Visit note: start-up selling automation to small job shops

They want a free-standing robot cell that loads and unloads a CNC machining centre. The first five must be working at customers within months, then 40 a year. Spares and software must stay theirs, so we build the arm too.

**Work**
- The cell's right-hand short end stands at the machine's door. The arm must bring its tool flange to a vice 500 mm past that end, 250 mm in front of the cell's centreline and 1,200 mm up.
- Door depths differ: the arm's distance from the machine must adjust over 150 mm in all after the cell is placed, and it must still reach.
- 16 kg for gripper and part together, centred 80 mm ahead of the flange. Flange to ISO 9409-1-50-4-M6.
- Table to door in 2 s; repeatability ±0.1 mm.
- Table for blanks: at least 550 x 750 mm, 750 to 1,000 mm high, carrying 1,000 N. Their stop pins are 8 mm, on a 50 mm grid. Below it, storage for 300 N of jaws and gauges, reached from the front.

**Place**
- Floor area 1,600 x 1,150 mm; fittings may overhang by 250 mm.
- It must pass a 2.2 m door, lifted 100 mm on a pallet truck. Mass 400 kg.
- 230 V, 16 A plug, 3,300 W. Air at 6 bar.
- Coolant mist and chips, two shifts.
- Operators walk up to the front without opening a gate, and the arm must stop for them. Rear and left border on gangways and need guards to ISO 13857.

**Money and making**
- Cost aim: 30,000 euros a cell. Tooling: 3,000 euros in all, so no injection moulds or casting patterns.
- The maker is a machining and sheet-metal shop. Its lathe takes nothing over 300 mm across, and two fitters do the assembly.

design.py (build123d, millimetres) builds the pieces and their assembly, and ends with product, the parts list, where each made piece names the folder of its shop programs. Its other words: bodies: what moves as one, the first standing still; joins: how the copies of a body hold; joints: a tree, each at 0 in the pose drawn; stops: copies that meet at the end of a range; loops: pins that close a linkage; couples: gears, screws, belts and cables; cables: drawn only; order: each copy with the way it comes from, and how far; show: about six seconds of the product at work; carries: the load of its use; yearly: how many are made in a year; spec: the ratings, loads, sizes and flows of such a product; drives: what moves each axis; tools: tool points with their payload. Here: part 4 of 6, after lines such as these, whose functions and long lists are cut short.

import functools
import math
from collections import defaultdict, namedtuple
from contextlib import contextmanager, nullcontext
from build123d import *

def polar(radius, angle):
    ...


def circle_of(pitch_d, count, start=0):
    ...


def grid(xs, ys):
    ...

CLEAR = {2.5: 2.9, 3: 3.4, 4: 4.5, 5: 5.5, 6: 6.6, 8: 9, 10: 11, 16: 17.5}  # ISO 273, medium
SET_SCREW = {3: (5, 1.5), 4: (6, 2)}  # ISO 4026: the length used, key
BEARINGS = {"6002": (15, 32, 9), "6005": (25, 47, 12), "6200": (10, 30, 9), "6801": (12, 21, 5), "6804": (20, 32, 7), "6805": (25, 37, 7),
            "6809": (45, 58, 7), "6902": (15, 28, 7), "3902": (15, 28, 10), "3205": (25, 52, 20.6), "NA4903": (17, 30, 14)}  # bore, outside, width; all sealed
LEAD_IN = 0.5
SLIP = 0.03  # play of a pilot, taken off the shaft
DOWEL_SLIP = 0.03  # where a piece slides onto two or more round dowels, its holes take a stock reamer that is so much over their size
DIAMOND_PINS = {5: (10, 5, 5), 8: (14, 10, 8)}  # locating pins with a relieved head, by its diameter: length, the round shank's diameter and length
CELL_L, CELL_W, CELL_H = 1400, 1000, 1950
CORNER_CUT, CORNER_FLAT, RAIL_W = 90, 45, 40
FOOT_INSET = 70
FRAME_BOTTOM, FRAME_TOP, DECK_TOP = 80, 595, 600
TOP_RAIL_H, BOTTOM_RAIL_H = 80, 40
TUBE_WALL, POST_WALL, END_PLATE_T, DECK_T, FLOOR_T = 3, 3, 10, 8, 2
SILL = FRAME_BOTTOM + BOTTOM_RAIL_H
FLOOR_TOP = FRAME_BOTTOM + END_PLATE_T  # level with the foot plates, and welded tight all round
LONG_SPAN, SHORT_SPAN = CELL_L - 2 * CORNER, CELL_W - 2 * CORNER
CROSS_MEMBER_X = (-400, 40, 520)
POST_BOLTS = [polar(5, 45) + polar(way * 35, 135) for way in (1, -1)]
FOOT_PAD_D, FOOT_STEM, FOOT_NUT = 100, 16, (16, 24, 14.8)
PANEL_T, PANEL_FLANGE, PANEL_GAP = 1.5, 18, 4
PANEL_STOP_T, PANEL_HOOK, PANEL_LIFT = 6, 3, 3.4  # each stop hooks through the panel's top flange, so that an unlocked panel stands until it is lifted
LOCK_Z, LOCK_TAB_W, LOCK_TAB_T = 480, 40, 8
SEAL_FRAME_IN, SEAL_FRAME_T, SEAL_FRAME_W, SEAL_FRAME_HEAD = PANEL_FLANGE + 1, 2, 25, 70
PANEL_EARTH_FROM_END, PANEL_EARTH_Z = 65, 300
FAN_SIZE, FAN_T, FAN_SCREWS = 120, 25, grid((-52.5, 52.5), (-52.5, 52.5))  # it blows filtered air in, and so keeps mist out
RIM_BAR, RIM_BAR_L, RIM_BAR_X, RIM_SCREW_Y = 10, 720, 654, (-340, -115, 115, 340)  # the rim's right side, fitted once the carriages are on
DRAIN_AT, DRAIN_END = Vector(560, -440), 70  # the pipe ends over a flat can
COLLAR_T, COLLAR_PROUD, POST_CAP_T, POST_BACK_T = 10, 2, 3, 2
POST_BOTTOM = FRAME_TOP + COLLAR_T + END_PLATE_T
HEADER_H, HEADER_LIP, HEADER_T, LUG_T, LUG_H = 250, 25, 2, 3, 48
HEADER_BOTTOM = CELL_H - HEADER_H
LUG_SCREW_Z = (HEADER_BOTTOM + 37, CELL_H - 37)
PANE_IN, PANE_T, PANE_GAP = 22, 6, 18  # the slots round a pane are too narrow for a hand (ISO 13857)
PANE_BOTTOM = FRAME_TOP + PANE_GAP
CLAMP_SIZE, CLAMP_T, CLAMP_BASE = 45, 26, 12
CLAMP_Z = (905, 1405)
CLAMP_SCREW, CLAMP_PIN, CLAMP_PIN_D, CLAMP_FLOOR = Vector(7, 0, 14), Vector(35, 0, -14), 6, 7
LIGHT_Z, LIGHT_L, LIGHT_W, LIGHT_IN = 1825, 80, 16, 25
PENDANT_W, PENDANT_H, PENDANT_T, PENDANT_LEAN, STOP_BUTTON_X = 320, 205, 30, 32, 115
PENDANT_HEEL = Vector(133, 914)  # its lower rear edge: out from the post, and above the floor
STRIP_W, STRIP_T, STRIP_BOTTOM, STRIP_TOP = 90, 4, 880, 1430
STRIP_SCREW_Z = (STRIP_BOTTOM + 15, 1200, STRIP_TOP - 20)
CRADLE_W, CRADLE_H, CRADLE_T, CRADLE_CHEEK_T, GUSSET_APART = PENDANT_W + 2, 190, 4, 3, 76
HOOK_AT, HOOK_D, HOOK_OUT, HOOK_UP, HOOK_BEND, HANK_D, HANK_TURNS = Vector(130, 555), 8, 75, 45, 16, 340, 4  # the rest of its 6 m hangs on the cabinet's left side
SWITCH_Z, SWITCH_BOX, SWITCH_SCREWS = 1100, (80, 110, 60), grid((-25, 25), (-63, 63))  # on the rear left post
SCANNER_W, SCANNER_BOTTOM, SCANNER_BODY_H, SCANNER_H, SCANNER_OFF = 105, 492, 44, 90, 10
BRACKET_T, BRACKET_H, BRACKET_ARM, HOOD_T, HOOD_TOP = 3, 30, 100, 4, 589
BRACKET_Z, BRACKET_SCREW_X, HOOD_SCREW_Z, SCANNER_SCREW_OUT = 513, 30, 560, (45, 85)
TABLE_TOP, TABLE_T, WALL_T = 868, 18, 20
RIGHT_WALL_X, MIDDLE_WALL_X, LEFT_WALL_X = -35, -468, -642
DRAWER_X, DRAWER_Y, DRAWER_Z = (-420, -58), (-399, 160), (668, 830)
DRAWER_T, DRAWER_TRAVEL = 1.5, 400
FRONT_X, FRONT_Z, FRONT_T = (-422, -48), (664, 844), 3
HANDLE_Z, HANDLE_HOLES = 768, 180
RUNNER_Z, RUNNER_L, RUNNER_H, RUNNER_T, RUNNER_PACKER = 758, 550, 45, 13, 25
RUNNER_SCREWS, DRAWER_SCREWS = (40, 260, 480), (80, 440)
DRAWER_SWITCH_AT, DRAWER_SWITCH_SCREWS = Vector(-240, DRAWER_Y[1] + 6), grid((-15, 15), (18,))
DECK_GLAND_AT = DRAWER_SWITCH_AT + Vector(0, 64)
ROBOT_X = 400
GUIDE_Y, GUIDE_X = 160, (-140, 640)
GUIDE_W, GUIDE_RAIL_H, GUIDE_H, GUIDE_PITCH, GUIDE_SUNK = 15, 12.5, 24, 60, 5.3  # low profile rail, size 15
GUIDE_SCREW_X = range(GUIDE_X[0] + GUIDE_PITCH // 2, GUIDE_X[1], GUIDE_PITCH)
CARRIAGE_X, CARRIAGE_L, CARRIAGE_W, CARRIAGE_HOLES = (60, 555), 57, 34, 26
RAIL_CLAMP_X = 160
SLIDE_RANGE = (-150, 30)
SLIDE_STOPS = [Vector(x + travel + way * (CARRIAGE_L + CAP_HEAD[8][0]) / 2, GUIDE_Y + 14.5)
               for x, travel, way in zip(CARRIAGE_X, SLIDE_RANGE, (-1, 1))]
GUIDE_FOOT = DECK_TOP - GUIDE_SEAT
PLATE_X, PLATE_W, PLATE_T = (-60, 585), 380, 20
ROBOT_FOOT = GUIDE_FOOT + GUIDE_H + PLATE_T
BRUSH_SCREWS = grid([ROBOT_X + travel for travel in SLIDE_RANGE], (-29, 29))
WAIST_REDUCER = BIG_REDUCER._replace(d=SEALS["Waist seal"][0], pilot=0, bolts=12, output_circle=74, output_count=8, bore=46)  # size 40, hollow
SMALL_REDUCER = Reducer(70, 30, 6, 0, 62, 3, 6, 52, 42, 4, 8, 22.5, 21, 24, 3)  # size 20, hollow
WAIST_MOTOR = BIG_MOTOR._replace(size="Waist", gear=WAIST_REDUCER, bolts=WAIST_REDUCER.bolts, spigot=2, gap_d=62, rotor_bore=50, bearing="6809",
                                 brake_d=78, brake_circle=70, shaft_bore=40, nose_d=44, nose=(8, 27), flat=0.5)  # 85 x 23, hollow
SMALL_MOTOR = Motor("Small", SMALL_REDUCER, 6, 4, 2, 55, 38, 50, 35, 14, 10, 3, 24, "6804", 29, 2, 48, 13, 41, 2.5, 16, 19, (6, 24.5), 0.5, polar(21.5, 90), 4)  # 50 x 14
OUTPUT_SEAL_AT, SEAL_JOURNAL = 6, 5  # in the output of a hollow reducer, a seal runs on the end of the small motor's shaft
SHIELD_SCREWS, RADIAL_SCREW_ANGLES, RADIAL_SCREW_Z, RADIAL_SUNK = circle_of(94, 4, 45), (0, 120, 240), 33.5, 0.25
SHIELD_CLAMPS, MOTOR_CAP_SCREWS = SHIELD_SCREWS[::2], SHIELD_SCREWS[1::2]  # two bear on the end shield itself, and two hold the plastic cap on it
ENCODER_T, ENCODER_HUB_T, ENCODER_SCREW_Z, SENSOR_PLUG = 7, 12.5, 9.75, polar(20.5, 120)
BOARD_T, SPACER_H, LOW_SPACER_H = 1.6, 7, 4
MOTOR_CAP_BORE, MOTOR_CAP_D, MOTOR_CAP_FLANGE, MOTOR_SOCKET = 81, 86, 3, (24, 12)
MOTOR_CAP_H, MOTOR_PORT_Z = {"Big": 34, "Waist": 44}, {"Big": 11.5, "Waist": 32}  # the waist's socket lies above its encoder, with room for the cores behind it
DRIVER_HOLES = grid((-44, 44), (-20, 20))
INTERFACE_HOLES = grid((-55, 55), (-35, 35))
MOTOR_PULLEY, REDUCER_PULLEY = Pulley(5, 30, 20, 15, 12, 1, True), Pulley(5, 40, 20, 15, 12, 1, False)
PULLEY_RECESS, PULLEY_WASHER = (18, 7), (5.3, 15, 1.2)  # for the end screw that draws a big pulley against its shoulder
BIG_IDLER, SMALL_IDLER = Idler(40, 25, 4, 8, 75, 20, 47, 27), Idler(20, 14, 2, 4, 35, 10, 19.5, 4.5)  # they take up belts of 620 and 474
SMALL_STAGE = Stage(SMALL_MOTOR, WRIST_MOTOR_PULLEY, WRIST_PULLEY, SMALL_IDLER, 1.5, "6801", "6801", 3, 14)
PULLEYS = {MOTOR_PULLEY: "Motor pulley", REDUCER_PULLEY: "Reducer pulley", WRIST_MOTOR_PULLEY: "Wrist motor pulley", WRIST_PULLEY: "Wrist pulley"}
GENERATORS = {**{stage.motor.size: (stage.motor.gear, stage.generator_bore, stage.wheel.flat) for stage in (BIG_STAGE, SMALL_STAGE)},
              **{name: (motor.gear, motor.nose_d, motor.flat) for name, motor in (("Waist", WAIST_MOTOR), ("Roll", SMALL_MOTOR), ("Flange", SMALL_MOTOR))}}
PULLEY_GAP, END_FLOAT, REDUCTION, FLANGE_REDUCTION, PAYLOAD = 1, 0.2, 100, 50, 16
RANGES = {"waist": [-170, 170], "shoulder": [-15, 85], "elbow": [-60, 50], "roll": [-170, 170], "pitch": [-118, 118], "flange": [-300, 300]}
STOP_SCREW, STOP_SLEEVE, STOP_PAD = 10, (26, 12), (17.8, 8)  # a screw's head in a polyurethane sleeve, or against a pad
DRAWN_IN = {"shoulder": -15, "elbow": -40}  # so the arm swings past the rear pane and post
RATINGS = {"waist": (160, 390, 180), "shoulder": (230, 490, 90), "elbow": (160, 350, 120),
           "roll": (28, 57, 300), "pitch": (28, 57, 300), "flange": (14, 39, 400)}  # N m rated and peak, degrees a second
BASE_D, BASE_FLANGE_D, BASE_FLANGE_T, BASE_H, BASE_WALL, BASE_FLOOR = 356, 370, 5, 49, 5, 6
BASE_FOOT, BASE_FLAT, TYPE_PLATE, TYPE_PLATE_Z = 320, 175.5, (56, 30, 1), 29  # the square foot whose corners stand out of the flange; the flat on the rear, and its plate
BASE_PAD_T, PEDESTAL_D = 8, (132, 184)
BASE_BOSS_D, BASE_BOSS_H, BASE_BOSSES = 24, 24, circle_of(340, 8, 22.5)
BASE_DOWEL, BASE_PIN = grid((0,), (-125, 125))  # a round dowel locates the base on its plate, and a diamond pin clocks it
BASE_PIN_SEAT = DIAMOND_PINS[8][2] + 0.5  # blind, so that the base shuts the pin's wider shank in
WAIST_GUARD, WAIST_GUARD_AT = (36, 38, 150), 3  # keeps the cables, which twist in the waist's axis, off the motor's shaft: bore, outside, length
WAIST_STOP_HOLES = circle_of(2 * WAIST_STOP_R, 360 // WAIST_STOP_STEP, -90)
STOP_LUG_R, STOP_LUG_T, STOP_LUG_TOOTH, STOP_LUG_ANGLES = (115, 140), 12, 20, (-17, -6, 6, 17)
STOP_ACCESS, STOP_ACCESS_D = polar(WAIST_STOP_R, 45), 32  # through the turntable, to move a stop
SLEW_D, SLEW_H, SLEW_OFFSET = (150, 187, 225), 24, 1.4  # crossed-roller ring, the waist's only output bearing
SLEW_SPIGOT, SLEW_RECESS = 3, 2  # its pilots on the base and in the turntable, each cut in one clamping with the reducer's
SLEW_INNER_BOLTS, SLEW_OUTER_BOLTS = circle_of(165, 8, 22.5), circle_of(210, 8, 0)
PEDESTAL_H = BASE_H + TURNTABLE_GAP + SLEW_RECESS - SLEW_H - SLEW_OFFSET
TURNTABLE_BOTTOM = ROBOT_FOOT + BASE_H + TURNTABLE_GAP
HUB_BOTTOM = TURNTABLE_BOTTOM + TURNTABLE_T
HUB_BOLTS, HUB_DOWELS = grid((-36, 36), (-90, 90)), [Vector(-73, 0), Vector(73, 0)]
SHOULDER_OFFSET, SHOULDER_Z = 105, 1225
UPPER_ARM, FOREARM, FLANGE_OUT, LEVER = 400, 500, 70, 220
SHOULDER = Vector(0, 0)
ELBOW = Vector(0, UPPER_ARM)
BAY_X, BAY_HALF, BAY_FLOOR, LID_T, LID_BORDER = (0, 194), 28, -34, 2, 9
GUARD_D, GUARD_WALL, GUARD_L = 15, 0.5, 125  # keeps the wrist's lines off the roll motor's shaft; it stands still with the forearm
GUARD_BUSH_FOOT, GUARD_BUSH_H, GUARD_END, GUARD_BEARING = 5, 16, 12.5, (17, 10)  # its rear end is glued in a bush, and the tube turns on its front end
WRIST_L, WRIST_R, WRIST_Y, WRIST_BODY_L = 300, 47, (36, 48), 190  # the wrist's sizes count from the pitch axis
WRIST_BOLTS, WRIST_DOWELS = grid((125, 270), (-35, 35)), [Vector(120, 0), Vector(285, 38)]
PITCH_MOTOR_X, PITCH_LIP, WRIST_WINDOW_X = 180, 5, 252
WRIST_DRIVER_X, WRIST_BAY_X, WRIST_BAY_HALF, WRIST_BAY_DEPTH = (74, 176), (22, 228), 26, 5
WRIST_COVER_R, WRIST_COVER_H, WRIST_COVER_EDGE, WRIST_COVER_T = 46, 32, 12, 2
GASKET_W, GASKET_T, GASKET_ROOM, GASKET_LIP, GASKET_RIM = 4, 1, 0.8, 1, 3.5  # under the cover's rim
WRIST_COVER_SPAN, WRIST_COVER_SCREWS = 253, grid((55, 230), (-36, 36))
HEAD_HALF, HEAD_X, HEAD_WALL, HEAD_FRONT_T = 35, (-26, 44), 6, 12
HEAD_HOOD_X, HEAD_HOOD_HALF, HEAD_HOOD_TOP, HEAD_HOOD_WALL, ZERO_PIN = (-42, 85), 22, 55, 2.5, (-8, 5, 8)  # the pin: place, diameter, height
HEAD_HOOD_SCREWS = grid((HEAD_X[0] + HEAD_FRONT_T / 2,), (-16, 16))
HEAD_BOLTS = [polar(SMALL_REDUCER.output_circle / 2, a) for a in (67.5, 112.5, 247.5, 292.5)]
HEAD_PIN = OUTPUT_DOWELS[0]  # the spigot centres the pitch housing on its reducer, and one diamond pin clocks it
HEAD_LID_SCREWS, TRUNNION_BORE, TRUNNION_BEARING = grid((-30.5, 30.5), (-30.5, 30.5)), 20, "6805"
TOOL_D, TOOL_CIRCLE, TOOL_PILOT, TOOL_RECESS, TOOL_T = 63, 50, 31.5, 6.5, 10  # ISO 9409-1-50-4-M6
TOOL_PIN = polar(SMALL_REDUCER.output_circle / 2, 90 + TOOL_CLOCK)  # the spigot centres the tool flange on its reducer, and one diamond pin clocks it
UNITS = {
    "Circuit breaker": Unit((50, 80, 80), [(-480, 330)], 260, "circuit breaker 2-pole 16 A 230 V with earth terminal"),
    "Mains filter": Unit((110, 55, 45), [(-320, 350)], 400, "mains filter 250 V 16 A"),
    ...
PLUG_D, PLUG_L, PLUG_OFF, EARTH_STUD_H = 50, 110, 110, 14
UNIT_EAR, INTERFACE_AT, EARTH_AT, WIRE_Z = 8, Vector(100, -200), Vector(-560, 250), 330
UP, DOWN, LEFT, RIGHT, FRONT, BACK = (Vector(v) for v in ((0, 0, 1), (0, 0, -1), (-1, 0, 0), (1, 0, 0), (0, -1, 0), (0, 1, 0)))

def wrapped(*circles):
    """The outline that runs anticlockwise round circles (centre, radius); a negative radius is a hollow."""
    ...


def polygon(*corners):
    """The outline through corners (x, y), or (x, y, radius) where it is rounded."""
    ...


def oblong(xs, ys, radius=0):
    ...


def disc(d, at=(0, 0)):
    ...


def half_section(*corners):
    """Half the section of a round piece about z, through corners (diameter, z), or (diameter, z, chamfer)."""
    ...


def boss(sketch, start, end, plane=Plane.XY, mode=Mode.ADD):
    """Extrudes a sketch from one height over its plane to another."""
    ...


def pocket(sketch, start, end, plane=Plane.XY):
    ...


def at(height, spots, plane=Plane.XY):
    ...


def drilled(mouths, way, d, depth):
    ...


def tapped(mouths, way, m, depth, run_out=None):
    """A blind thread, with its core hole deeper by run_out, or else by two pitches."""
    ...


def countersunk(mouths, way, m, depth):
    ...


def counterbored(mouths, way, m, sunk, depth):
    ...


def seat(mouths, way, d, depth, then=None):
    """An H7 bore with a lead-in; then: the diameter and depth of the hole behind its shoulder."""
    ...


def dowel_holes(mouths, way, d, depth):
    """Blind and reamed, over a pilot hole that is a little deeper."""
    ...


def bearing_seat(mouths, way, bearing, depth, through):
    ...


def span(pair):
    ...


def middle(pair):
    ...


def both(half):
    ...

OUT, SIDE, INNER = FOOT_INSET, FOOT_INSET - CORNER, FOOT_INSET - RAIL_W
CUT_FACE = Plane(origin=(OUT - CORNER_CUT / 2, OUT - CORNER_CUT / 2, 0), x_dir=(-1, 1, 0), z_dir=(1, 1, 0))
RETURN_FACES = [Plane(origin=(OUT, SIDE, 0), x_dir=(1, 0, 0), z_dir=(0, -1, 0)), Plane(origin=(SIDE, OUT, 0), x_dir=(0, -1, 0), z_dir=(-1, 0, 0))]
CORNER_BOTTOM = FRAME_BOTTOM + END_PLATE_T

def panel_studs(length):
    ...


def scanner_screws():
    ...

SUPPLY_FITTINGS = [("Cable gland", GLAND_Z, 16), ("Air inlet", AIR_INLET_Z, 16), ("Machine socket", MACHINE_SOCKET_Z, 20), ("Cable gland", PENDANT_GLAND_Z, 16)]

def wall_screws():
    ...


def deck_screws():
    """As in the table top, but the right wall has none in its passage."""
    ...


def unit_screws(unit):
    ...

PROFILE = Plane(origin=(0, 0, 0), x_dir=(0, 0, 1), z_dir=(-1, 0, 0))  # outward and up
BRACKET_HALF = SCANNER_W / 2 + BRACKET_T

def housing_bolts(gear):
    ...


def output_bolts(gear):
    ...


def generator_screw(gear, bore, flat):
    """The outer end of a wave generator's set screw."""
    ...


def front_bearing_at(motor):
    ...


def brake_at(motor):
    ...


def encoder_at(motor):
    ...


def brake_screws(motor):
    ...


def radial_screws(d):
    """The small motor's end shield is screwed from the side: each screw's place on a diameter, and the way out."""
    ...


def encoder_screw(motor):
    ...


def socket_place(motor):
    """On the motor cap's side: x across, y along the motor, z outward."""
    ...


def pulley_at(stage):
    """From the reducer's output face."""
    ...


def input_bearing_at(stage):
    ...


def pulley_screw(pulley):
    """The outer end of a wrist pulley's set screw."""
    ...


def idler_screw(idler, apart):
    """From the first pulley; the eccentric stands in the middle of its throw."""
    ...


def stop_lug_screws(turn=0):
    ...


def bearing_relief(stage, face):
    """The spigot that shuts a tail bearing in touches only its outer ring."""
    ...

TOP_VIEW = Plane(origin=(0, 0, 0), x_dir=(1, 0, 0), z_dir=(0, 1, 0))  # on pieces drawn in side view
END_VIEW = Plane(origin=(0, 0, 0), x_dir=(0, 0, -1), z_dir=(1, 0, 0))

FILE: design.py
def make_wrist_plate():
    """What both side plates share."""
    t, r = span(WRIST_Y), WRIST_R
    with BuildPart() as plate:
        boss(wrapped(((0, 0), r), ((WRIST_L - 1, 1 - r), 1), ((WRIST_L - 1, r - 1), 1)), 0, t)
        countersunk(at(t, WRIST_BOLTS), DOWN, 5, t)
        seat(WRIST_DOWELS, UP, 6 + DOWEL_SLIP, t)
        drilled(WRIST_COVER_SCREWS, UP, 3, t)
    return plate.part


def make_drive_side_plate():
    t, gear = span(WRIST_Y), SMALL_REDUCER
    with BuildPart() as plate:
        add(make_wrist_plate())
        seat([(0, 0, t)], DOWN, gear.d, t - PITCH_LIP, (gear.output_d + 2, t))
        seat([(PITCH_MOTOR_X, 0, t)], DOWN, SMALL_MOTOR.body_d, t)
        drilled(housing_bolts(gear), UP, 3, PITCH_LIP)
        drilled([Vector(PITCH_MOTOR_X, 0) + p for p in housing_bolts(gear)], UP, 3, t)
        drilled([idler_screw(SMALL_IDLER, PITCH_MOTOR_X)], UP, SMALL_IDLER.screw, t)
    return plate.part


def make_cable_side_plate():
    t = span(WRIST_Y)
    with BuildPart() as plate:
        add(make_wrist_plate())
        pocket(oblong(WRIST_BAY_X, both(WRIST_BAY_HALF), 5.5), t - WRIST_BAY_DEPTH, t)  # the boards lie low, for their plugs and leads
        bearing_seat([(0, 0, 0)], UP, TRUNNION_BEARING, BEARINGS[TRUNNION_BEARING][2], t)
        drilled([(WRIST_WINDOW_X, 0, 0)], UP, 30, t)
        drilled([Vector(x, 0) + p for x in WRIST_DRIVER_X for p in DRIVER_HOLES], UP, 3, t)
        mirror(about=Plane.XZ, mode=Mode.REPLACE)
    return plate.part


def wrist_oval(inset=0):
    return wrapped(((0, 0), WRIST_COVER_R - inset), ((WRIST_COVER_SPAN, 0), WRIST_COVER_R - inset))


def make_wrist_cover():
    with BuildPart() as cover:
        boss(wrist_oval(), 0, WRIST_COVER_H)
        chamfer(cover.edges().group_by(Axis.Z)[-1], WRIST_COVER_EDGE)
        with BuildPart(mode=Mode.SUBTRACT) as room:
            boss(wrist_oval(WRIST_COVER_T), GASKET_RIM, WRIST_COVER_H - WRIST_COVER_T)
            chamfer(room.edges().group_by(Axis.Z)[-1], WRIST_COVER_EDGE - 1)
            boss(wrist_oval(GASKET_LIP + GASKET_W + 0.4), 0, GASKET_RIM)
            for p in WRIST_COVER_SCREWS:
                pocket(wrapped((p, 5.5), (p + Vector(0, p.Y), 5.5)), 0, WRIST_COVER_H)
        pocket(wrist_oval(GASKET_LIP) - wrist_oval(GASKET_LIP + GASKET_W + 0.4), 0, GASKET_ROOM)
        counterbored(at(WRIST_COVER_H, WRIST_COVER_SCREWS), DOWN, 3, WRIST_COVER_H - 16, WRIST_COVER_H)
    return cover.part


def make_wrist_gasket():
    with BuildPart() as gasket:
        boss(wrist_oval(GASKET_LIP + 0.2) - wrist_oval(GASKET_LIP + 0.2 + GASKET_W), 0, GASKET_T)
    return gasket.part


def make_pitch_housing():
    (front, back), half, room = HEAD_X, HEAD_HALF, HEAD_HALF - HEAD_WALL
    bore, _, width = BEARINGS[TRUNNION_BEARING]
    with BuildPart() as housing:
        boss(oblong(HEAD_X, both(half), 2), -half, half)
        boss(disc(SMALL_REDUCER.bore - SLIP), half, half + SMALL_STAGE.spigot_l)
        bearing_relief(SMALL_STAGE, half)
        boss(disc(bore + 3), -WRIST_Y[0], -half)
        boss(disc(bore), -WRIST_Y[0] - width, -half)
        pocket(oblong(both(room), both(room), 6.5), front + HEAD_FRONT_T, back, END_VIEW)
        pocket(disc(18, (room - 5, 0)), front + HEAD_FRONT_T, back, END_VIEW)  # cable way
        seat([(front, 0, 0)], RIGHT, SMALL_MOTOR.body_d, HEAD_FRONT_T)
        tapped(at(front, circle_of(SMALL_REDUCER.bolt_circle, 6, 30), END_VIEW), RIGHT, 3, 8)
        tapped(at(back, HEAD_LID_SCREWS, END_VIEW), LEFT, 3, 8)
        drilled(at(half, HEAD_BOLTS), DOWN, CLEAR[4], HEAD_WALL)
        seat(at(half, [HEAD_PIN]), DOWN, 5, HEAD_WALL)
        seat(at(-half, HEAD_BOLTS), UP, 8, HEAD_WALL)  # for the driver; then plugged
        tapped(at(half, HEAD_HOOD_SCREWS, TOP_VIEW), FRONT, 3, 7)
        drilled([(0, 0, -WRIST_Y[0] - width)], UP, TRUNNION_BORE, width + HEAD_WALL + 1)
    return housing.part


def make_pitch_lid():
    with BuildPart() as lid:
        boss(oblong(both(HEAD_HALF), both(HEAD_HALF - 0.5), 3), 0, LID_T)
        drilled(HEAD_LID_SCREWS, UP, CLEAR[3], LID_T)
    return lid.part


def make_pitch_hood():
    """It lies on the pitch housing, roofs the lid's seam, and carries the pin by which the axis is zeroed."""
    (front, back), low, top, wall, (pin_x, pin_d, pin_h) = HEAD_HOOD_X, HEAD_HALF, HEAD_HOOD_TOP, HEAD_HOOD_WALL, ZERO_PIN
    with BuildPart() as hood:
        boss(polygon((HEAD_X[0], low), (back, low), (back, top, 8), (front + 10, top, 8), (front, middle((low, top)), 3)), *both(HEAD_HOOD_HALF))
        pocket(polygon((pin_x, low), (back - wall, low), (back - wall, top - wall, 8 - wall), (pin_x, top - wall, 3)), *both(HEAD_HOOD_HALF - wall))
        boss(disc(pin_d, (pin_x, 0)), top, top + pin_h, TOP_VIEW)
        counterbored(at(top, HEAD_HOOD_SCREWS, TOP_VIEW), FRONT, 3, top - low - 4, top - low)
    return hood.part


def make_tool_flange():
    """ISO 9409-1-50-4-M6; z = 0 lies on the reducer's output, whose bore it closes."""
    with BuildPart() as flange:
        revolve(half_section((0, -3), (SMALL_REDUCER.bore - SLIP, -3, LEAD_IN), (SMALL_REDUCER.bore - SLIP, 0), (TOOL_D, 0, LEAD_IN), (TOOL_D, TOOL_T, LEAD_IN),
                             (TOOL_PILOT, TOOL_T, LEAD_IN), (TOOL_PILOT, TOOL_T - TOOL_RECESS), (0, TOOL_T - TOOL_RECESS)), Axis.Z)
        drilled(circle_of(TOOL_CIRCLE, 4, 0), UP, 6, TOOL_T)
        seat(at(TOOL_T, [polar(TOOL_CIRCLE / 2, 45)]), DOWN, 6, TOOL_T)
        counterbored(at(TOOL_T, output_bolts(SMALL_REDUCER)[::2]), DOWN, 4, 4.5, TOOL_T)
        dowel_holes([TOOL_PIN], UP, 5, 6)
    return flange.part


# ================================================================ putting it together
# Each weldment is coated before anything is fitted to it, and each cable is drawn in before its cover goes on; the order leaves both out
# Dowels (m6) and the journals of pressed inner rings (k5) are drawn at their nominal size
# "glue" on stators, rotors and guard tubes is retaining compound. The arm's cap screws are of class 12.9, and all its screws go in with thread locker
# The faces of each reducer, and the lids and side plates of forearm and wrist, are bedded in liquid gasket
PLACES, BODIES, JOINS, ORDER, STANDARD = defaultdict(list), defaultdict(list, frame=[]), [], [], {}
JOINTS, LOOPS, COUPLES, DRIVES = [], [], [], []
OPEN_GROUPS = [ORDER]
FLIP = Rot(180, 0, 0)
SPACERS = {"Board spacer M3": SPACER_H, "Low spacer M3": LOW_SPACER_H}
SCREW_NORMS = {"Cap": "ISO4762", "Sunk": "ISO10642", "Button": "ISO7380", "Set": "ISO4026"}


def numbers(v):
    return [round(c, 4) + 0.0 for c in v]


def point(place, p=(0, 0, 0)):
    return Plane(place).from_local_coords(Vector(p))


def direction(place, way):
    return point(place, way) - place.position


def axes(origin, x, z):
    return Location(Plane(origin=origin, x_dir=x, z_dir=z))


def copy_of(body, piece, place, **joins):
    """One more copy of a piece; joins: weld, press, glue, clamp or rests, each with the copies that it is joined to."""
    PLACES[piece].append(place)
    name = f"{piece}-{len(PLACES[piece])}"
    BODIES[body].append(name)
    for how, others in joins.items():
        JOINS.extend([name, other, how] for other in ([others] if isinstance(others, str) else others))
    return name


def step(copies, place, *moves):
    """The copies come to their places along moves, which count outward in the axes of place."""
    moves = [direction(place, move) for move in moves]
    way = {"from": numbers(moves[0].normalized()), "travel": round(moves[0].length, 1)} if len(moves) == 1 else {"path": [numbers(m) for m in moves]}
    OPEN_GROUPS[-1].append({"put": copies, **(way if OPEN_GROUPS[-1] else {})})
    return copies


def put(body, piece, place, *moves, **joins):
    return step([copy_of(body, piece, place, **joins)], place, *(moves or [UP * 100]))[0]


@contextmanager
def group(name, place, *moves):
    """What is built on the bench first, and goes in as one."""
    OPEN_GROUPS.append([])
    yield
    steps = OPEN_GROUPS.pop()
    OPEN_GROUPS[-1].append({"group": name, "steps": steps})
    step(["@" + name], place, *moves)


def several(body, piece, place, spots, way, *moves, **joins):
    return step([copy_of(body, piece, place * Location(Plane(spot, z_dir=way)), **joins) for spot in spots], place, *moves)


def screws(body, kind, m, length, place, seats, way=UP, moves=()):
    """Screws whose heads bear at seats and look along way."""
    piece = f"{kind} screw M{m}x{length}"
    STANDARD[piece] = {"bought": f"{SCREW_NORMS[kind]} M{m}x{length}"}
    return several(body, piece, place, seats, way, *(moves or [way * (length + 2)]))


def set_screw(body, m, place, spot):
    """It bears on a shaft's flat, which looks toward +x."""
    screws(body, "Set", m, SET_SCREW[m][0], place, [spot], RIGHT, [RIGHT * 20])


def dowels(body, d, length, place, floors, way, into):
    piece = f"Dowel {d}x{length}"
    STANDARD[piece] = {"bought": f"ISO2338 {d}x{length}"}
    return several(body, piece, place, floors, way, way * (length + 2), press=into)


def diamond_pin(body, d, place, floor, way, into):
    """It is pressed in with its lands square to the line from the z axis of place, so that it holds the angle and leaves the distance free."""
    return put(body, f"Diamond pin {d}", place * axes(floor, UP.cross(floor), way), UP * (DIAMOND_PINS[d][0] + 2), press=into)


def buffers(body, length, place, spots, way):
    """Stop screws, each with a sleeve over its head."""
    for head, spot in zip(screws(body, "Cap", STOP_SCREW, length, place, spots, way), spots):
        several(body, "Stop sleeve", place, [spot], way, way * 15, press=head)


def clinch_nuts(m, place, spots, way, sheet, moves=()):
    """Their shanks go into the sheet at spots, and their bodies look along way."""
    STANDARD[f"Clinch nut M{m}"] = {"bought": f"CLINCH M{m}"}
    return several("frame", f"Clinch nut M{m}", place, spots, way, *(moves or [way * 8]), press=sheet)


def bearing(size, place, way, outer_body, housing, inner_body, shaft=()):
    rings = [copy_of(outer_body, f"Outer ring {size}", place, press=housing), copy_of(inner_body, f"Inner ring {size}", place, press=shaft)]
    return step(rings, place, way * 70)


def hinge(name, on, moves, place, way=UP, **more):
    JOINTS.append({"name": name, "type": "hinge", "on": on, "moves": moves, "at": numbers(place.position), "axis": numbers(direction(place, way)), **more})


def board(body, piece, place, spots, length, spacer="Board spacer M3", away=()):
    """A circuit board on spacers; place lies on the face that carries them, and away leads on out of a closed room."""
    several(body, spacer, place, spots, UP, *(away or [UP * 20]))
    put(body, piece, place * Pos(0, 0, SPACERS[spacer]), *(away or [UP * 30]))
    screws(body, "Cap", 3, length, place, at(SPACERS[spacer] + BOARD_T, spots), UP, away)


# ---------------------------------------------------------------- the cell
WORLD = Location()
FOOT_X, FOOT_Y = CELL_L / 2 - FOOT_INSET, CELL_W / 2 - FOOT_INSET
CORNERS = [Pos(x, y) * Rot(0, 0, 90 * k) for k, (x, y) in enumerate([(FOOT_X, FOOT_Y), (-FOOT_X, FOOT_Y), (-FOOT_X, -FOOT_Y), (FOOT_X, -FOOT_Y)])]
SUPPLY_CORNER, PENDANT_CORNER, SCANNER_CORNER = 1, 2, 3
Side = namedtuple("Side", "place size length corners panel")
SIDES = [Side(Pos(0, CELL_W / 2) * Rot(0, 0, 180), "Long", LONG_SPAN, (0, 1), "Rear panel"),
         Side(Pos(-CELL_L / 2, 0) * Rot(0, 0, 270), "Short", SHORT_SPAN, (1, 2), "Side panel"),
         Side(Pos(0, -CELL_W / 2), "Long", LONG_SPAN, (2, 3), "Front panel"),
         Side(Pos(CELL_L / 2, 0) * Rot(0, 0, 90), "Short", SHORT_SPAN, (3, 0), "Side panel")]
OUTSIDE = axes((0, 0, 0), RIGHT, FRONT)  # on a side: x along it, y up, z outward

def weld_frame():
    plates, corners, tops, sills, rails = [], [], [], [], []
    for k, (place, side) in enumerate(zip(CORNERS, SIDES)):
        with group(f"corner {k + 1}", place, UP * 600):
            plates.append(put("frame", "Foot plate", place * Pos(0, 0, FRAME_BOTTOM)))
            corners.append(put("frame", {SUPPLY_CORNER: "Supply corner", SCANNER_CORNER: "Scanner corner"}.get(k, "Corner"), place * Pos(0, 0, CORNER_BOTTOM), weld=plates[-1]))
            if k == SCANNER_CORNER:
                clinch_nuts(5, place * Location(CUT_FACE), at(-POST_WALL, scanner_screws()), DOWN, corners[-1])
            tops.append(put("frame", "Foot plate" if k == SCANNER_CORNER else "Corner top", place * Pos(0, 0, FRAME_TOP - END_PLATE_T), weld=corners[-1]))
        sills.append(put("frame", f"{side.size} bottom rail", side.place * Pos(0, 0, FRAME_BOTTOM), FRONT * 100))
    JOINS.extend([sill, corners[k], "weld"] for sill, side in zip(sills, SIDES) for k in side.corners)
    with group("floor", WORLD, UP * 500):
        floor = put("frame", "Cabinet floor", Pos(0, 0, FLOOR_TOP), weld=sills + plates)
        put("frame", "Earth stud", Pos(EARTH_AT + UP * FLOOR_TOP), weld=floor)
        clinch_nuts(4, WORLD, at(FLOOR_TOP - FLOOR_T, [p for unit in UNITS.values() for p in unit_screws(unit)]), DOWN, floor)
        clinch_nuts(3, Pos(INTERFACE_AT), at(FLOOR_TOP - FLOOR_T, INTERFACE_HOLES), DOWN, floor)
    for side, sill in zip(SIDES, sills):
        ends = [corners[k] for k in side.corners]
        rails.append(put("frame", f"{side.size} top rail", side.place * Pos(0, 0, FRAME_TOP - TOP_RAIL_H), weld=ends))
        frame = put("frame", f"{side.size} seal frame", side.place * Pos(0, SEAL_FRAME_IN + SEAL_FRAME_T, SILL) * OUTSIDE, UP * 50, weld=[sill, rails[-1], *ends])
        put("frame", "Lock tab", side.place * Pos(0, PANEL_T + LOCK_TAB_T, LOCK_Z) * OUTSIDE, UP * 50, weld=rails[-1])
        for stud in panel_studs(side.length):
            put("frame", "Panel stop", side.place * axes((stud.X, 0, FRAME_TOP - TOP_RAIL_H), BACK, RIGHT), LEFT * 30, weld=frame)
    put("frame", "Cable hook", SIDES[1].place * axes((HOOK_AT.X, 0, HOOK_AT.Y), FRONT, LEFT), RIGHT * 30, weld=rails[1])
    members = [put("frame", "Cross member", Pos(x + RAIL_W / 2, 0, DECK_TOP - DECK_T - TOP_RAIL_H) * Rot(0, 0, 90), weld=rails[::2]) for x in CROSS_MEMBER_X]
    deck = put("frame", "Deck", Pos(0, 0, DECK_TOP), weld=members + tops + rails)  # its seam runs tight all round
    put("frame", "Drain pipe", Pos(DRAIN_AT + UP * DRAIN_END), UP * 600, weld=[deck, floor])
    put("frame", "Deck rim", Pos(0, 0, DECK_TOP), weld=deck)
    put("frame", "Corner plug", CORNERS[SCANNER_CORNER] * Pos(0, 0, FRAME_TOP), UP * 15, press=tops[SCANNER_CORNER])
    for k, place in enumerate(CORNERS[:SCANNER_CORNER]):
        put("frame", "Switch post insert" if k == SUPPLY_CORNER else "Post insert", place * Pos(0, 0, FRAME_TOP), UP * 15, press=tops[k])
    for k, place in enumerate(CORNERS):
        with group(f"foot {k + 1}", place, DOWN * 60):
            put("frame", "Levelling foot", place)
            put("frame", "Nut M16", place * Pos(0, 0, FRAME_BOTTOM - FOOT_NUT[2]))
        put("frame", "Nut M16", place * Pos(0, 0, CORNER_BOTTOM), UP * 150, Vector(-250, -250), BACK * 500)


def fit_guard():
    posts = []
    for k, place in enumerate(CORNERS[:SCANNER_CORNER]):
        put("frame", "Collar", place * Pos(0, 0, FRAME_TOP))
        with group(f"post {k + 1}", place, UP * 100):
            foot = put("frame", "Post foot", place * Pos(0, 0, FRAME_TOP + COLLAR_T))
            posts.append(put("frame", {SUPPLY_CORNER: "Switch post", PENDANT_CORNER: "Pendant post"}.get(k, "Post"), place * Pos(0, 0, POST_BOTTOM), weld=foot))
            for face, inward in zip(RETURN_FACES, (-1, 1)):
                clinch_nuts(5, place * Location(face), at(-POST_WALL, grid((inward * PANE_IN,), CLAMP_Z + LUG_SCREW_Z)), DOWN, posts[-1])
            if k == PENDANT_CORNER:
                clinch_nuts(5, place * Location(CUT_FACE), at(-POST_WALL, grid((0,), STRIP_SCREW_Z)), DOWN, posts[-1])
            if k == SUPPLY_CORNER:
                clinch_nuts(5, place * Location(CUT_FACE) * Pos(0, SWITCH_Z), at(-POST_WALL, SWITCH_SCREWS), DOWN, posts[-1])
            mouth = (INNER + SIDE + POST_WALL) / 2
            back = put("frame", "Post back", place * axes((mouth, mouth, POST_BOTTOM), CUT_FACE.x_dir, CUT_FACE.z_dir), DOWN * 100, weld=[foot, posts[-1]])
            put("frame", "Post cap", place * Pos(0, 0, CELL_H - POST_CAP_T), weld=[posts[-1], back])
        screws("frame", "Cap", 10, 30, place, at(FRAME_TOP - END_PLATE_T, POST_BOLTS), DOWN, [DOWN * 200, Vector(-250, -250), BACK * 500])
    for side in SIDES[:2]:
        place, ends = side.place * Pos(0, 0, HEADER_BOTTOM), [(RIGHT * way, way * side.length / 2) for way in (-1, 1)]
        with group(f"{side.size.lower()} header", place, UP * 300):
            header = put("frame", f"{side.size} header", place)
            for out, x in ends:
                for z, normal in ((0, RIGHT), (HEADER_H, LEFT)):
                    put("frame", "Header lug", place * axes((x - out.X * LUG_T / 2, 0, z), BACK, normal), UP * 20 * out.dot(normal), weld=header)
            clinch_nuts(5, place, [(0, PANE_IN, HEADER_T)], UP, header, [UP * 50, BACK * 60])
        for out, x in ends:
            screws("frame", "Cap", 5, 8, side.place, [(x - out.X * LUG_T, PANE_IN, z) for z in LUG_SCREW_Z], -out)
        clamps = [side.place * axes((x, PANE_IN, z), -out, DOWN * out.X) for out, x in ends for z in CLAMP_Z]
        clamps.append(side.place * axes((0, PANE_IN, HEADER_BOTTOM), DOWN, RIGHT))
        for clamp in clamps:
            put("frame", "Clamp body", clamp, FRONT * 60)
            screws("frame", "Cap", 5, 12, clamp, [(CLAMP_FLOOR, 0, 0)], RIGHT, [RIGHT * 60, FRONT * 60])
        with group(f"{side.size.lower()} pane", side.place, FRONT * 60):  # the caps squeeze it in its liners, and the pins keep it if it slips
            pane = put("frame", f"{side.size} pane", side.place * Pos(0, PANE_IN, PANE_BOTTOM) * OUTSIDE)
            for clamp in clamps:
                put("frame", "Clamp liner", clamp, LEFT * 40, clamp=pane)
        for clamp in clamps:
            put("frame", "Clamp cap", clamp, FRONT * 30)
            screws("frame", "Sunk", 5, 16, clamp, [CLAMP_SCREW + Vector(0, -CLAMP_T / 2, 0)], FRONT)
    for place, post in zip(CORNERS, posts):
        for face, inward in zip(RETURN_FACES, (-1, 1)):
            put("frame", "Status light", place * Location(face) * Pos(inward * LIGHT_IN, LIGHT_Z), UP * 20, glue=post)


SUPPLY_FACE, PENDANT_FACE, SCANNER_FACE = (CORNERS[k] * Location(CUT_FACE) for k in (SUPPLY_CORNER, PENDANT_CORNER, SCANNER_CORNER))
PENDANT = PENDANT_FACE * Pos(0, PENDANT_HEEL.Y, PENDANT_HEEL.X) * Rot(-PENDANT_LEAN, 0, 0)
SCANNER = SCANNER_FACE * Pos(0, SCANNER_BOTTOM, SCANNER_OFF) * Rot(-90, 0, 0)


def fit_pendant_and_scanner():
    with group("pendant holder", PENDANT_FACE, UP * 100):
        strip = put("frame", "Pendant strip", PENDANT_FACE * Pos(0, STRIP_BOTTOM))
        gussets = [put("frame", "Pendant gusset", PENDANT_FACE * Pos(x, PENDANT_HEEL.Y, PENDANT_HEEL.X) * Location(PROFILE), RIGHT * 100, weld=strip)
                   for x in both(GUSSET_APART / 2)]
        cradle = put("frame", "Pendant cradle", PENDANT, weld=gussets)
        for way in (-1, 1):
            put("frame", "Cradle cheek", PENDANT * Pos(way * (CRADLE_W + CRADLE_CHEEK_T) / 2, 0) * Location(PROFILE), DOWN * 20 * way, weld=cradle)
    screws("frame", "Button", 5, 10, PENDANT_FACE, [(0, z, STRIP_T) for z in STRIP_SCREW_Z])
    step([copy_of("frame", "Pendant", PENDANT, rests=cradle),
          copy_of("frame", "Stop button", PENDANT * axes((STOP_BUTTON_X, PENDANT_H + 6, PENDANT_T / 2), RIGHT, BACK))], PENDANT, BACK * 18, UP * 100)
    put("frame", "Scanner bracket", SCANNER_FACE * Pos(0, BRACKET_Z))
    put("frame", "Scanner hood", SCANNER_FACE * Pos(0, HOOD_TOP))
    for z, t, length in ((BRACKET_Z, BRACKET_T, 8), (HOOD_SCREW_Z, HOOD_T, 10)):
        screws("frame", "Button", 5, length, SCANNER_FACE, at(t, grid(both(BRACKET_SCREW_X), (z,))))
    put("frame", "Scanner grommet", SCANNER_FACE * Pos(0, BRACKET_Z, BRACKET_T), UP * 20, press="Scanner bracket-1")
    put("frame", "Safety scanner", SCANNER, FRONT * 120)
    for way in (LEFT, RIGHT):
        screws("frame", "Button", 5, 10, SCANNER_FACE, [way * BRACKET_HALF + Vector(0, BRACKET_Z, z) for z in SCANNER_SCREW_OUT], way)


def fit_table():
    deck = Pos(0, 0, DECK_TOP)
    with group("table", WORLD, UP * 60, FRONT * 1000):
        runners = [axes((x - way.X * RUNNER_T, DRAWER_Y[0], RUNNER_Z), BACK, way) for x, way in zip(DRAWER_X, (RIGHT, LEFT))]
        for wall, x, runner, length in zip(("Middle wall", "Right wall"), (MIDDLE_WALL_X, RIGHT_WALL_X), runners, (35, 12)):
            with group(wall.lower(), WORLD, UP * 300):
                put("frame", wall, axes((x, 0, DECK_TOP), BACK, RIGHT))
                if wall == "Middle wall":
                    put("frame", "Runner packer", runner * Pos(0, 0, -RUNNER_PACKER))
                step([copy_of("frame", "Runner channel", runner), copy_of("drawer", "Runner bar", runner)], runner, UP * 50)
                screws("frame", "Button", 4, length, runner, at(2, grid(RUNNER_SCREWS, (0,))), UP, [UP * 60])
        with group("drawer", WORLD, FRONT * 600):
            front = Pos(middle(FRONT_X), DRAWER_Y[0], FRONT_Z[0]) * OUTSIDE
            tray = put("drawer", "Drawer tray", Pos(middle(DRAWER_X), DRAWER_Y[0], DRAWER_Z[0]))
            put("drawer", "Drawer back", axes((middle(DRAWER_X), DRAWER_Y[1], DRAWER_Z[0]), LEFT, BACK), weld=tray)
            put("drawer", "Drawer front", front, weld=tray)
            put("drawer", "Handle", front * Pos(0, HANDLE_Z - FRONT_Z[0], FRONT_T))
            screws("drawer", "Button", 6, 12, front, grid(both(HANDLE_HOLES / 2), (HANDLE_Z - FRONT_Z[0],)), DOWN)
        for runner in runners:
            screws("drawer", "Button", 4, 8, runner, at(RUNNER_T + DRAWER_T, grid(DRAWER_SCREWS, (0,))))
        put("frame", "Left wall", axes((LEFT_WALL_X, 0, DECK_TOP), BACK, RIGHT), DOWN * 50)
        put("frame", "Grid plate", Pos(0, 0, TABLE_TOP))
        screws("frame", "Cap", 8, 25, Pos(0, 0, TABLE_TOP), at(-9, wall_screws()))
    for x in (LEFT_WALL_X, MIDDLE_WALL_X, RIGHT_WALL_X):
        screws("frame", "Cap", 8, 25, deck, at(-DECK_T, [p for p in deck_screws() if p.X == x]), DOWN, [DOWN * 200, LEFT * 200 if x == LEFT_WALL_X else FRONT * 1000])
    JOINTS.append({"name": "drawer", "type": "slide", "on": "frame", "moves": "drawer", "at": numbers(runners[0].position), "axis": numbers(FRONT),
                   "range": [0, DRAWER_TRAVEL], "holds_by": ["Runner bar-1", "Runner channel-1"]})  # by the slides' own detents


FAN = Pos(*UNITS["Inlet filter"].places[0], FLOOR_TOP + UNITS["Inlet filter"].size[2])


def panel_earth(side):
    return Vector(side.length / 2 - PANEL_EARTH_FROM_END, PANEL_EARTH_Z)


def fit_controls():
    floor = Pos(0, 0, FLOOR_TOP)
    for name, unit in UNITS.items():
        inward = LEFT * unit.places[0][0] / 5  # to pass the front opening's frame
        for x, y in unit.places:
            put("frame", name, floor * Pos(x, y), UP * 180, inward, FRONT * (y + CELL_W / 2 + 100))
        screws("frame", "Cap", 4, 6, floor, at(2, unit_screws(unit)), UP, [UP * 250, inward, FRONT * CELL_W])
    put("frame", "Fan", FAN, UP * 150, FRONT * CELL_W / 2)
    screws("frame", "Cap", 4, 30, FAN, at(FAN_T, FAN_SCREWS), UP, [UP * 150, FRONT * CELL_W / 2])
    board("frame", "Interface board", floor * Pos(INTERFACE_AT), INTERFACE_HOLES, 12, away=[UP * 200, FRONT * CELL_W / 2])
    for fitting, z, thread in SUPPLY_FITTINGS:
        put("frame", fitting, SUPPLY_FACE * Pos(0, z), UP * 30)
        nut = copy_of("frame", f"Lock nut M{thread}", SUPPLY_FACE * Pos(0, z) * FLIP * Pos(0, 0, POST_WALL))
        step([nut], CORNERS[SUPPLY_CORNER], Vector(-250, -250), UP * (WIRE_Z - z), BACK * 500)
    put("frame", "Main switch", SUPPLY_FACE * Pos(0, SWITCH_Z), UP * 30)
    screws("frame", "Button", 5, 12, SUPPLY_FACE * Pos(0, SWITCH_Z), at(4, SWITCH_SCREWS), UP, [UP * 100])
    for k, side in enumerate(SIDES):
        place = side.place * Pos(0, 0, SILL)
        screws("frame", "Cap", 3, 5, place, panel_studs(side.length))  # their heads are the panel's pegs
        with group(f"panel {k + 1}", place, UP * PANEL_LIFT, FRONT * 100):
            panel = put("frame", side.panel, place)
            put("frame", "Earth stud", place * OUTSIDE * Pos(panel_earth(side)) * FLIP * Pos(0, 0, PANEL_T), weld=panel)
            put("frame", f"{side.size} panel seal", place * axes((0, PANEL_T, 0), LEFT, BACK), UP * 30, glue=panel)
        put("frame", "Panel lock", side.place * Pos(0, 0, LOCK_Z) * OUTSIDE, UP * 20)
    put("frame", "Mains plug", SUPPLY_FACE * Pos(0, PLUG_D / 2, PLUG_OFF))


def fit_slide():
    deck, seats = Pos(0, 0, DECK_TOP), Pos(0, 0, GUIDE_FOOT)
    put("frame", "Drawer switch", deck * Pos(DRAWER_SWITCH_AT))
    screws("frame", "Cap", 4, 12, deck * Pos(DRAWER_SWITCH_AT), at(4, DRAWER_SWITCH_SCREWS))
    put("frame", "Cable gland", deck * Pos(DECK_GLAND_AT), UP * 20)
    put("frame", "Lock nut M16", deck * Pos(DECK_GLAND_AT) * FLIP * Pos(0, 0, DECK_T), UP * 150, BACK * CELL_W)
    put("frame", "Brush entry", deck, UP * 20)
    screws("frame", "Cap", 4, 10, deck, at(4, BRUSH_SCREWS))
    for y in both(GUIDE_Y):
        put("frame", "Guide rail", seats * Pos(0, y), UP * 50)
        screws("frame", "Cap", 4, 14, seats, at(GUIDE_RAIL_H - GUIDE_SUNK, grid(GUIDE_SCREW_X, (y,))))
        blocks = [copy_of("carriage", "Carriage", seats * Pos(x, y)) for x in CARRIAGE_X]
        step(blocks + ([copy_of("carriage", "Rail clamp", seats * Pos(RAIL_CLAMP_X, y))] if y < 0 else []), seats, RIGHT * span(GUIDE_X))
    put("frame", "Rim bar", deck * Pos(RIM_BAR_X, 0))  # bedded in sealant, as are all screws through the deck; it also fills the gaps of 2 mm between the bar's ends and the rim
    screws("frame", "Cap", 4, 16, deck, at(RIM_BAR, grid((RIM_BAR_X,), RIM_SCREW_Y)))
    stops = screws("frame", "Cap", 8, 10, deck, SLIDE_STOPS)
    JOINTS.append({"name": "slide", "type": "slide", "on": "frame", "moves": "carriage", "at": [ROBOT_X, GUIDE_Y, GUIDE_FOOT + GUIDE_RAIL_H], "axis": numbers(RIGHT),
                   "range": list(SLIDE_RANGE), "holds_by": ["Rail clamp-1", "Guide rail-1"]})
    return [{"joint": "slide", "at": end, "between": [f"Carriage-{k}", stop]} for end, k, stop in zip(SLIDE_RANGE, (3, 4), stops)]


# ---------------------------------------------------------------- drives
MOTORS = {}  # each axis' motor: its sizes, its place and the body that carries it


def build_motor(axis, motor, place, body):
    """A frameless motor in its housing, with brake and encoder; its leads leave at the rear."""
    size, rotor, (rated, peak, speed), (_, outside, width) = motor.size, f"{axis} rotor", RATINGS[axis], BEARINGS[motor.bearing]
    brake, encoder = place * Pos(0, 0, brake_at(motor)), place * Pos(0, 0, encoder_at(motor))
    housing = put(body, f"{size} motor housing", place)
    front = bearing(motor.bearing, place * Pos(0, 0, front_bearing_at(motor)), UP, body, housing, rotor)
    stator = put(body, f"{size} stator", place, glue=housing)
    with group(f"{axis} motor shaft", place, UP * 100):
        shaft = put(rotor, f"{size} motor shaft", place, press=front[1])
        magnets = put(rotor, f"{size} rotor", place, glue=shaft)
        bearing(motor.bearing, place * Pos(0, 0, motor.shield_at), UP, body, (), rotor, shaft)
    if motor is SMALL_MOTOR:
        put(body, "Motor seal", place * Pos(0, 0, -motor.spigot) * FLIP, UP * 30, press=housing)
    put(body, f"Wave washer {outside}", place * Pos(0, 0, motor.shield_at + width), UP * 50)
    put(body, f"{size} end shield", place)
    for mouth, out in radial_screws(motor.body_d - 2 * RADIAL_SUNK) * (motor is SMALL_MOTOR):
        screws(body, "Sunk", 3, 8, place, [mouth], out)
    if motor is not SMALL_MOTOR:
        screws(body, "Cap", 4, 12, brake, SHIELD_CLAMPS)
    step([copy_of(body, f"{size} brake", brake), copy_of(rotor, f"{size} brake disc", brake)], brake, UP * 40)
    step([copy_of(body, f"{size} encoder", encoder), copy_of(rotor, f"{size} encoder hub", encoder)], encoder, UP * 20)
    set_screw(rotor, 3, encoder, encoder_screw(motor))
    foot = GUARD_BUSH_FOOT * (axis == "roll")
    if foot:
        with group("cable guard", encoder, UP * GUARD_L):
            bush = put(body, "Guard bush", encoder * Pos(0, 0, ENCODER_T))
            put(body, "Cable guard", encoder * Pos(0, 0, ENCODER_T + GUARD_END - GUARD_L), DOWN * 30, glue=bush)
    screws(body, "Cap", motor.brake_bolt, 30 + foot if motor is SMALL_MOTOR else 35, encoder, at(ENCODER_T + foot, brake_screws(motor)))
    if motor is not SMALL_MOTOR:
        with group(f"{axis} motor cap", brake, UP * 45):
            cap = put(body, "Waist motor cap" if motor is WAIST_MOTOR else "Motor cap", brake)
            put(body, "Motor socket", brake * Location(socket_place(motor)), UP * 10, snap=cap)
        screws(body, "Cap", 4, 16, brake, at(MOTOR_CAP_FLANGE, MOTOR_CAP_SCREWS))
    hinge(rotor, body, rotor, place)
    MOTORS[axis] = (motor, place, body)
    DRIVES.append({"joint": axis, "by": [stator, magnets], "rated": rated, "peak": peak, "speed": speed, "brake": True,
                   **({"with": "shoulder"} if axis == "elbow" else {})})


def put_reducer(name, place, way, body, output_body, output_turn=0):
    """A strain wave reducer without its wave generator; gives its output."""
    parts = [copy_of(body, f"{name} reducer", place), copy_of(output_body, f"{name} reducer output", place * Rot(0, 0, output_turn))]
    return step(parts, place, way * 60)[1]


def put_generator(name, place, body):
    """A wave generator, against its shaft's shoulder."""
    gear, bore, flat = GENERATORS[name]
    generator = put(body, f"{name} wave generator", place, DOWN * 55)
    set_screw(body, gear.set_screw, place, generator_screw(gear, bore, flat))
    return generator


def build_gearmotor(axis, motor, place, body, output_body, ratio, output_turn=0):
    """Motor and reducer on one axis, the one piloted in the other; place is the reducer's."""
    build_motor(axis, motor, place * Pos(0, 0, motor.gear.length), body)
    generator = put_generator(axis.title(), place, f"{axis} rotor")
    with group(f"{axis} reducer", place, DOWN * 60) if motor is SMALL_MOTOR else nullcontext():
        output = put_reducer(axis.title(), place, DOWN, body, output_body, output_turn)
        if motor is SMALL_MOTOR:
            put(output_body, "Output seal", place * Pos(0, 0, OUTPUT_SEAL_AT), UP * 40, press=output)
    COUPLES.append({"follows": f"{axis} rotor", "drive": axis, "ratio": ratio, "between": [generator, output], "unit": True})


def fit_input(axis, stage, reducer, body, output_body):
    """The input shaft of a belt-driven reducer, with its wave generator, both bearings and the cover; gives the wave generator."""
    size, input_body = stage.motor.size, f"{axis} input"
    with group(f"{axis} input", reducer, UP * 70):
        shaft = put(input_body, f"{size} input shaft", reducer)
        generator = put_generator(size, reducer, input_body)
        bearing(stage.tail_bearing, reducer * Pos(0, 0, stage.spigot_l + END_FLOAT), DOWN, output_body, (), input_body, shaft)
        with group(f"{axis} input cover", reducer, UP * 40):
            cover = put(body, f"{size} input cover", reducer)
            bearing(stage.bearing, reducer * Pos(0, 0, input_bearing_at(stage)), DOWN, body, cover, input_body, shaft)
    return generator


def reducer_screws(body, stage, length, reducer):
    gear = stage.motor.gear
    screws(body, "Cap", gear.bolt, length, reducer, at(gear.length + stage.cover_t, housing_bolts(gear)))


def put_pulley(body, pulley, place):
    wheel = put(body, PULLEYS[pulley], place, UP * 30)
    if pulley in (MOTOR_PULLEY, REDUCER_PULLEY):
        put(body, "Pulley washer", place * Pos(0, 0, pulley.width - PULLEY_RECESS[1]), UP * 10)
        screws(body, "Cap", 5, 12, place, [(0, 0, pulley.width - PULLEY_RECESS[1] + PULLEY_WASHER[2])])
    else:
        set_screw(body, 3, place, pulley_screw(pulley))
    return wheel


def fit_belt(axis, stage, body, geared, between, reducer, belt_place, apart, belt):
    """Both pulleys, the belt and its tension roller, for a drive whose motor lies beside its reducer."""
    size, idler, input_body, level = stage.motor.size, stage.idler, f"{axis} input", reducer * Pos(0, 0, pulley_at(stage))
    at_level = lambda place: place * Pos(0, 0, (level.position - place.position).dot(direction(reducer, UP)))
    wheel = put_pulley(input_body, stage.wheel, level)
    pinion = put_pulley(f"{axis} rotor", stage.pinion, at_level(MOTORS[axis][1] * FLIP))
    layer = at_level(belt_place)
    loop = copy_of(body, belt, layer)
    OPEN_GROUPS[-1].append({"put": [loop], "in_place": "wound"})  # hung on the flanged pulley, then slid onto the plain one
    pivot, idler_body = layer * Pos(idler_screw(idler, apart)), f"{axis} idler"
    centre = pivot * Pos(-idler.throw, 0)
    put(body, f"{size} idler post", pivot * Pos(0, 0, -idler.post_l), BACK * 30, UP * 70)
    _, roller = step([copy_of(body, f"{size} idler hub", centre), copy_of(idler_body, f"{size} idler roller", centre)], centre, UP * 30)
    screws(body, "Cap", idler.screw, idler.screw_l, pivot, [(0, 0, stage.wheel.width - idler.screw - 0.5)])
    hinge(idler_body, body, idler_body, centre)
    hinge(input_body, body, input_body, reducer)
    COUPLES.append({"follows": input_body, "drive": geared, "ratio": -REDUCTION, "between": between, "unit": True})
    COUPLES.append({"follows": f"{axis} rotor", "drive": input_body, "between": [pinion, wheel], "belt": loop})
    COUPLES.append({"follows": idler_body, "drive": input_body, "between": [roller, wheel], "belt": loop, "crossed": True})


# ---------------------------------------------------------------- the robot
NEAR, FAR = -1, 1
HANDS = {NEAR: "Near", FAR: "Far"}
WRIST = ELBOW - Vector(FOREARM, 0)
WAIST_CAP_TOP = ROBOT_FOOT + BASE_PAD_T + WAIST_REDUCER.length + brake_at(WAIST_MOTOR) + MOTOR_CAP_H["Waist"]


def side(hand, y, spot=SHOULDER, angle=0):
    """A layer of the arm, y out from its middle plane; z looks outward. Far pieces are mirror images, so y looks down there."""
    way = polar(1, angle)
    return axes((ROBOT_X - SHOULDER_OFFSET + spot.X, hand * y, SHOULDER_Z + spot.Y), (way.X, 0, way.Y), (0, hand, 0))


def seen(hand, height, spots):
    """Spots of the side view, in the axes of a layer."""
    return [Vector(p.X, -hand * p.Y, height) for p in spots]


def on_axis(z):
    return Pos(ROBOT_X, 0, z)

def build_waist():
    gear, reducer, under = WAIST_REDUCER, on_axis(ROBOT_FOOT + BASE_PAD_T), on_axis(ROBOT_FOOT)
    table, ring = on_axis(TURNTABLE_BOTTOM), on_axis(ROBOT_FOOT + PEDESTAL_H)
    hub, lug = put("turret", "Hub", on_axis(HUB_BOTTOM)), table * Rot(0, 0, 90) * FLIP
    dowels("turret", 8, 20, on_axis(HUB_BOTTOM), at(9.5, HUB_DOWELS), DOWN, hub)
    turntable = put("turret", "Turntable", table, DOWN * 80)
    screws("turret", "Sunk", 8, 25, table, at(SLEW_RECESS, HUB_BOLTS), DOWN)
    put("turret", "Turntable plug", on_axis(HUB_BOTTOM) * Pos(STOP_ACCESS), UP * 15, press=turntable)
    put("turret", "Stop lug", lug, UP * 20)
    screws("turret", "Sunk", 8, 25, lug, at(STOP_LUG_T, stop_lug_screws()))
    with group("waist drive", reducer, DOWN * 160):
        build_gearmotor("waist", WAIST_MOTOR, reducer * Rot(0, 0, 180), "turret", "carriage", REDUCTION)
    screws("turret", "Cap", 5, 100, reducer, at(gear.nose, housing_bolts(gear)), DOWN)
    step([copy_of("turret", "Slewing ring outer", ring), copy_of("carriage", "Slewing ring inner", ring)], ring, DOWN * 60)
    screws("turret", "Cap", 6, 35, ring, at(SLEW_OFFSET, SLEW_OUTER_BOLTS), DOWN)
    with group("base", under, DOWN * 170):
        base = put("carriage", "Base", under)
        put("carriage", "Type plate", under * axes((BASE_FLAT, 0, TYPE_PLATE_Z), BACK, RIGHT), UP * 20, glue=base)
        put("carriage", "Waist guard", under * Pos(0, 0, WAIST_GUARD_AT), UP * 20, glue=base)
        put("carriage", "Waist seal", ring * Pos(0, 0, SLEW_SPIGOT) * FLIP, DOWN * 170, press=base)
        pin = put("carriage", "Stop pin", under * Pos(WAIST_STOP_HOLES[0]), UP * 60, press=base)
        put("carriage", "Stop pin sleeve", under * Pos(WAIST_STOP_HOLES[0] + UP * BASE_BOSS_H), UP * 40, press=pin)
    screws("carriage", "Cap", 6, 30, under, at(7, SLEW_INNER_BOLTS), DOWN)
    screws("carriage", "Cap", 8, 25, under, output_bolts(gear), DOWN)
    put("turret", "Waist insert", on_axis(WAIST_CAP_TOP), UP * 20, press="Waist motor cap-1")
    dowels("carriage", 8, 20, under, at(BASE_FLOOR, [BASE_DOWEL]), DOWN, base)
    with group("robot plate", under, DOWN * 40):
        plate = put("carriage", "Robot plate", under)
        diamond_pin("carriage", 8, under, BASE_PIN + DOWN * BASE_PIN_SEAT, UP, plate)
    screws("carriage", "Cap", 8, 25, under, at(9 - PLATE_T, BASE_BOSSES), DOWN)
    hinge("waist", "carriage", "turret", ring * Pos(0, 0, SLEW_H / 2), range=RANGES["waist"], after=DRAWN_IN)
